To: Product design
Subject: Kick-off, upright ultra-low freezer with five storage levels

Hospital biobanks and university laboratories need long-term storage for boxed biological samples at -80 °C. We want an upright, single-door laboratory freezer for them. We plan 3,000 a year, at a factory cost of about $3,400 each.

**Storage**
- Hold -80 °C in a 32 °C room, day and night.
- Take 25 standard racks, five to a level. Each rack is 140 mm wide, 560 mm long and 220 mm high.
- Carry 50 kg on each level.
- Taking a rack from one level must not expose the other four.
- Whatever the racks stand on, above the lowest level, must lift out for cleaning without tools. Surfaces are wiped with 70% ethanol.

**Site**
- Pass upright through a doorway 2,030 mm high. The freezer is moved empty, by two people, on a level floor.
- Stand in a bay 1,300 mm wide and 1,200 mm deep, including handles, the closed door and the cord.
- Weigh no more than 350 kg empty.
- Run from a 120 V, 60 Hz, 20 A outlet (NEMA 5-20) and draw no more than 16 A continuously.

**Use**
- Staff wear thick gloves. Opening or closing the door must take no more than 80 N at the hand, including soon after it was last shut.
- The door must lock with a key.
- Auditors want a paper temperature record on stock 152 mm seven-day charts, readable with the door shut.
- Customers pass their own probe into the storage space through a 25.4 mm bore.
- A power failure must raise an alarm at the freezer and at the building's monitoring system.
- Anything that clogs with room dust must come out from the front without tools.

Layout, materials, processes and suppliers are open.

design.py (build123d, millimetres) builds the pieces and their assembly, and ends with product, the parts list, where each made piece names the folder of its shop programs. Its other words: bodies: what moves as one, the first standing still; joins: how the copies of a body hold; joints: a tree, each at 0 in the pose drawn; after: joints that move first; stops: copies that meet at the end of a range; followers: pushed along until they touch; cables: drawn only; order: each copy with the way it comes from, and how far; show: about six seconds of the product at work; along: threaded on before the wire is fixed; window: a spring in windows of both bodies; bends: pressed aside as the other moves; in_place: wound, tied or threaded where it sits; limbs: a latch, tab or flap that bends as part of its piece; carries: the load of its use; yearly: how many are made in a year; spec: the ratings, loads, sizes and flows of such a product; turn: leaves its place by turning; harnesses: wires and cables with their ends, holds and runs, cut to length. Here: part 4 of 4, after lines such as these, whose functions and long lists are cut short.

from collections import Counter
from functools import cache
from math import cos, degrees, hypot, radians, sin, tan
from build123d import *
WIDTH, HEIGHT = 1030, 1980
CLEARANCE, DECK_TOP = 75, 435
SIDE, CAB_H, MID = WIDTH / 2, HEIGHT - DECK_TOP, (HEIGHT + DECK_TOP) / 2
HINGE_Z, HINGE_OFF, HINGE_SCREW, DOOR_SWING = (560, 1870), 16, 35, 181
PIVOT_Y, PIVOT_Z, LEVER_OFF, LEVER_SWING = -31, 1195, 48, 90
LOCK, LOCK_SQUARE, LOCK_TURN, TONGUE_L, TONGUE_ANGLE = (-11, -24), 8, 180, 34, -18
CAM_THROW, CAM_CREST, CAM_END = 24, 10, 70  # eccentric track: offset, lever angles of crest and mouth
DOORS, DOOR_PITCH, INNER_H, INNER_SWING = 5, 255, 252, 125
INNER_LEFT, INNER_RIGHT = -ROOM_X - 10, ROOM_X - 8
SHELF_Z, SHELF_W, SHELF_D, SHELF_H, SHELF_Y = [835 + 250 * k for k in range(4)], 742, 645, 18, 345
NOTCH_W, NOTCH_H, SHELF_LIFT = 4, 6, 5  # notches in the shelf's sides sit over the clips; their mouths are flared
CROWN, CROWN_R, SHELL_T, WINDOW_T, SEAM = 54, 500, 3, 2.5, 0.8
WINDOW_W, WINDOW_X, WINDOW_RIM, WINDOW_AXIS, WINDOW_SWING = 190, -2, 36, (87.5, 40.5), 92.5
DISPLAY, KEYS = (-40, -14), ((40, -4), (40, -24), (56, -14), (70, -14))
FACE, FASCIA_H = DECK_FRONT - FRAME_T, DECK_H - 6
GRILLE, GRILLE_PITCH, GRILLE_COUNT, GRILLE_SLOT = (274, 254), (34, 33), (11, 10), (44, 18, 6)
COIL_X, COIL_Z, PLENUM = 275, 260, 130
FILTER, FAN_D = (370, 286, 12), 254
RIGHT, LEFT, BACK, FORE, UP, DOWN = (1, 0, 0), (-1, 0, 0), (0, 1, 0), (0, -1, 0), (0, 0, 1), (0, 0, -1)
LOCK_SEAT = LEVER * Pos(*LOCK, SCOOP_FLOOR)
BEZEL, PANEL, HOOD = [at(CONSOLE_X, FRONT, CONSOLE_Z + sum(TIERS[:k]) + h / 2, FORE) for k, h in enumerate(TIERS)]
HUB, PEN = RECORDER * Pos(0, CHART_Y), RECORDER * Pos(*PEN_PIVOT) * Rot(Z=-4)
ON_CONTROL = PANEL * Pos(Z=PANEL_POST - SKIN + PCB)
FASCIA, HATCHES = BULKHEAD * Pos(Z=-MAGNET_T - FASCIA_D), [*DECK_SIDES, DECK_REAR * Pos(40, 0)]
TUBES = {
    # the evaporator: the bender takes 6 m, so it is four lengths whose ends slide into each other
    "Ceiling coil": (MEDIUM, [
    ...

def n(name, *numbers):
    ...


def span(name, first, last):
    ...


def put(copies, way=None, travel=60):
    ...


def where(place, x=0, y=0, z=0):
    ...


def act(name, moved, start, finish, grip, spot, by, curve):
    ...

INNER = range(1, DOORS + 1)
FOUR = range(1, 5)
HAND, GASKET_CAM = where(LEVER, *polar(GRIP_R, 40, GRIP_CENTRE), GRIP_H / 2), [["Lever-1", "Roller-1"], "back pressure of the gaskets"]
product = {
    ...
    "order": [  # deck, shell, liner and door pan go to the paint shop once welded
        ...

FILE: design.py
        put("Side cover-1", LEFT), put(span("Deck screw", 1, 4), LEFT), put("Side cover-2", RIGHT), put(span("Deck screw", 5, 8), RIGHT),
        put("Rear cover-1", BACK), put(span("Deck screw", 9, 12), BACK), put("Filter-1", LEFT, 400), put("Grille panel-1", FORE, 100),
    ],
    "carries": [{"on": [copy], "newtons": 540} for copy in n("Shelf", *FOUR)],
    "spec": {
        "size": [None, None, HEIGHT], "volts": 120, "watts": 1260, "range_c": [-80, 32], "meets": ["water", "ethanol"],
        "wetted": n("Shelf", *FOUR),  # only by spills: samples stay in closed vials
        "hot": {"Vent heater-1": 40}, "loads": [{"joint": "lever", "newtons": 150}],
        "flows": [{"of": gas, "bar": bar, "in": TUBES[first][1][0], "out": TUBES[last][1][-1], "bore": 6}
                  for gas, bar, first, last in (("R-404A", 20, "First discharge", "Frame loop"), ("R-508B", 12, "Ceiling coil", "Bottom coil"))],
        "acts": [  # the key's torque, the door's suction and the chart nut's torque are estimates
            act("turn the key", "lock", LOCK_TURN, 0, "Lock core-1", where(LOCK_SEAT, z=5), ["bought lock's wafers"], [[LOCK_TURN, 150], [170, 90], [0, 90]]),
            act("freezer latch", "lever", 0, LEVER_SWING, "Lever-1", HAND, GASKET_CAM, [[0, 35], [CAM_CREST, 25], [40, 4], [LEVER_SWING, 2]]),
            act("door", "door", 0, DOOR_SWING, "Lever-1", HAND, ["suction", ["Hinge bush-3", "Hinge bush-1"]], [[0, 45], [2, 12], [DOOR_SWING, 5]]),
            act("open inner door", "inner door 3", 0, INNER_SWING, "Inner door-3", [INNER_LEFT + 2, -14, MID], [["Catch spring-3", "Liner-1"]], [[0, 7], [1, 7], [3, 0.5], [INNER_SWING, 0.5]]),
            act("lift", "shelf 2", 0, SHELF_LIFT, "Shelf-2", [0, SHELF_Y - SHELF_D / 2, SHELF_Z[1] - NOTCH_H + SHELF_H / 2], ["weight"], [[0, 52], [SHELF_LIFT, 52]]),
            act("freezer latch", "lever", LEVER_SWING, 0, "Lever-1", HAND, GASKET_CAM, [[LEVER_SWING, 3], [CAM_END, 5], [35, 35], [CAM_CREST, 25], [0, 11]]),
            act("key press", "key 1", 0, 0.3, "Key-1", where(ON_CONTROL, *KEYS[0], 14.5), ["bought switch's dome"], [[0, 0.5], [0.2, 2.5], [0.3, 1.5]]),
            act("open chart window", "window", 0, WINDOW_SWING, "Window-1", where(BEZEL, WINDOW_X - WINDOW_W / 2, 0, CROWN - 7), [["Window-1", "Recorder bezel-1"]],
                [[0, 8], [1, 6], [3, 0.3], [WINDOW_SWING, 0.2]]),
            act("undo chart nut", "chart nut", 0, 5580, "Chart nut-1", where(HUB, 8, 0, 8.5), [["Chart nut-1", "Chart-1"]], [[0, 80], [30, 3], [5580, 3]]),
            act("take off grille", "grille", 0, 100, "Grille panel-1", [GRILLE[0], FASCIA.position.Y, CLEARANCE + 1], n("Magnet", *FOUR), [[0, 90], [4, 15], [100, 12]]),
            act("draw out filter", "filter", 0, 400, "Filter-1", [COIL_X + FILTER[0] / 2, FACE - 7, COIL_Z], [["Filter-1", "Filter rail-2"]], [[0, 0.5], [400, 0.3]]),
        ],
    },
    "show": [
        {"light": True, "seconds": 0.3},
        {"move": {"chart": 120, "pen": -15, "fan": 720}, "seconds": 1},
        {"move": {"lever": LEVER_SWING}, "seconds": 1},
        {"move": {"door": 125}, "seconds": 2},
        {"move": {f"inner door {k}": 110 - 4 * k for k in INNER}, "seconds": 1.7},
    ],
}
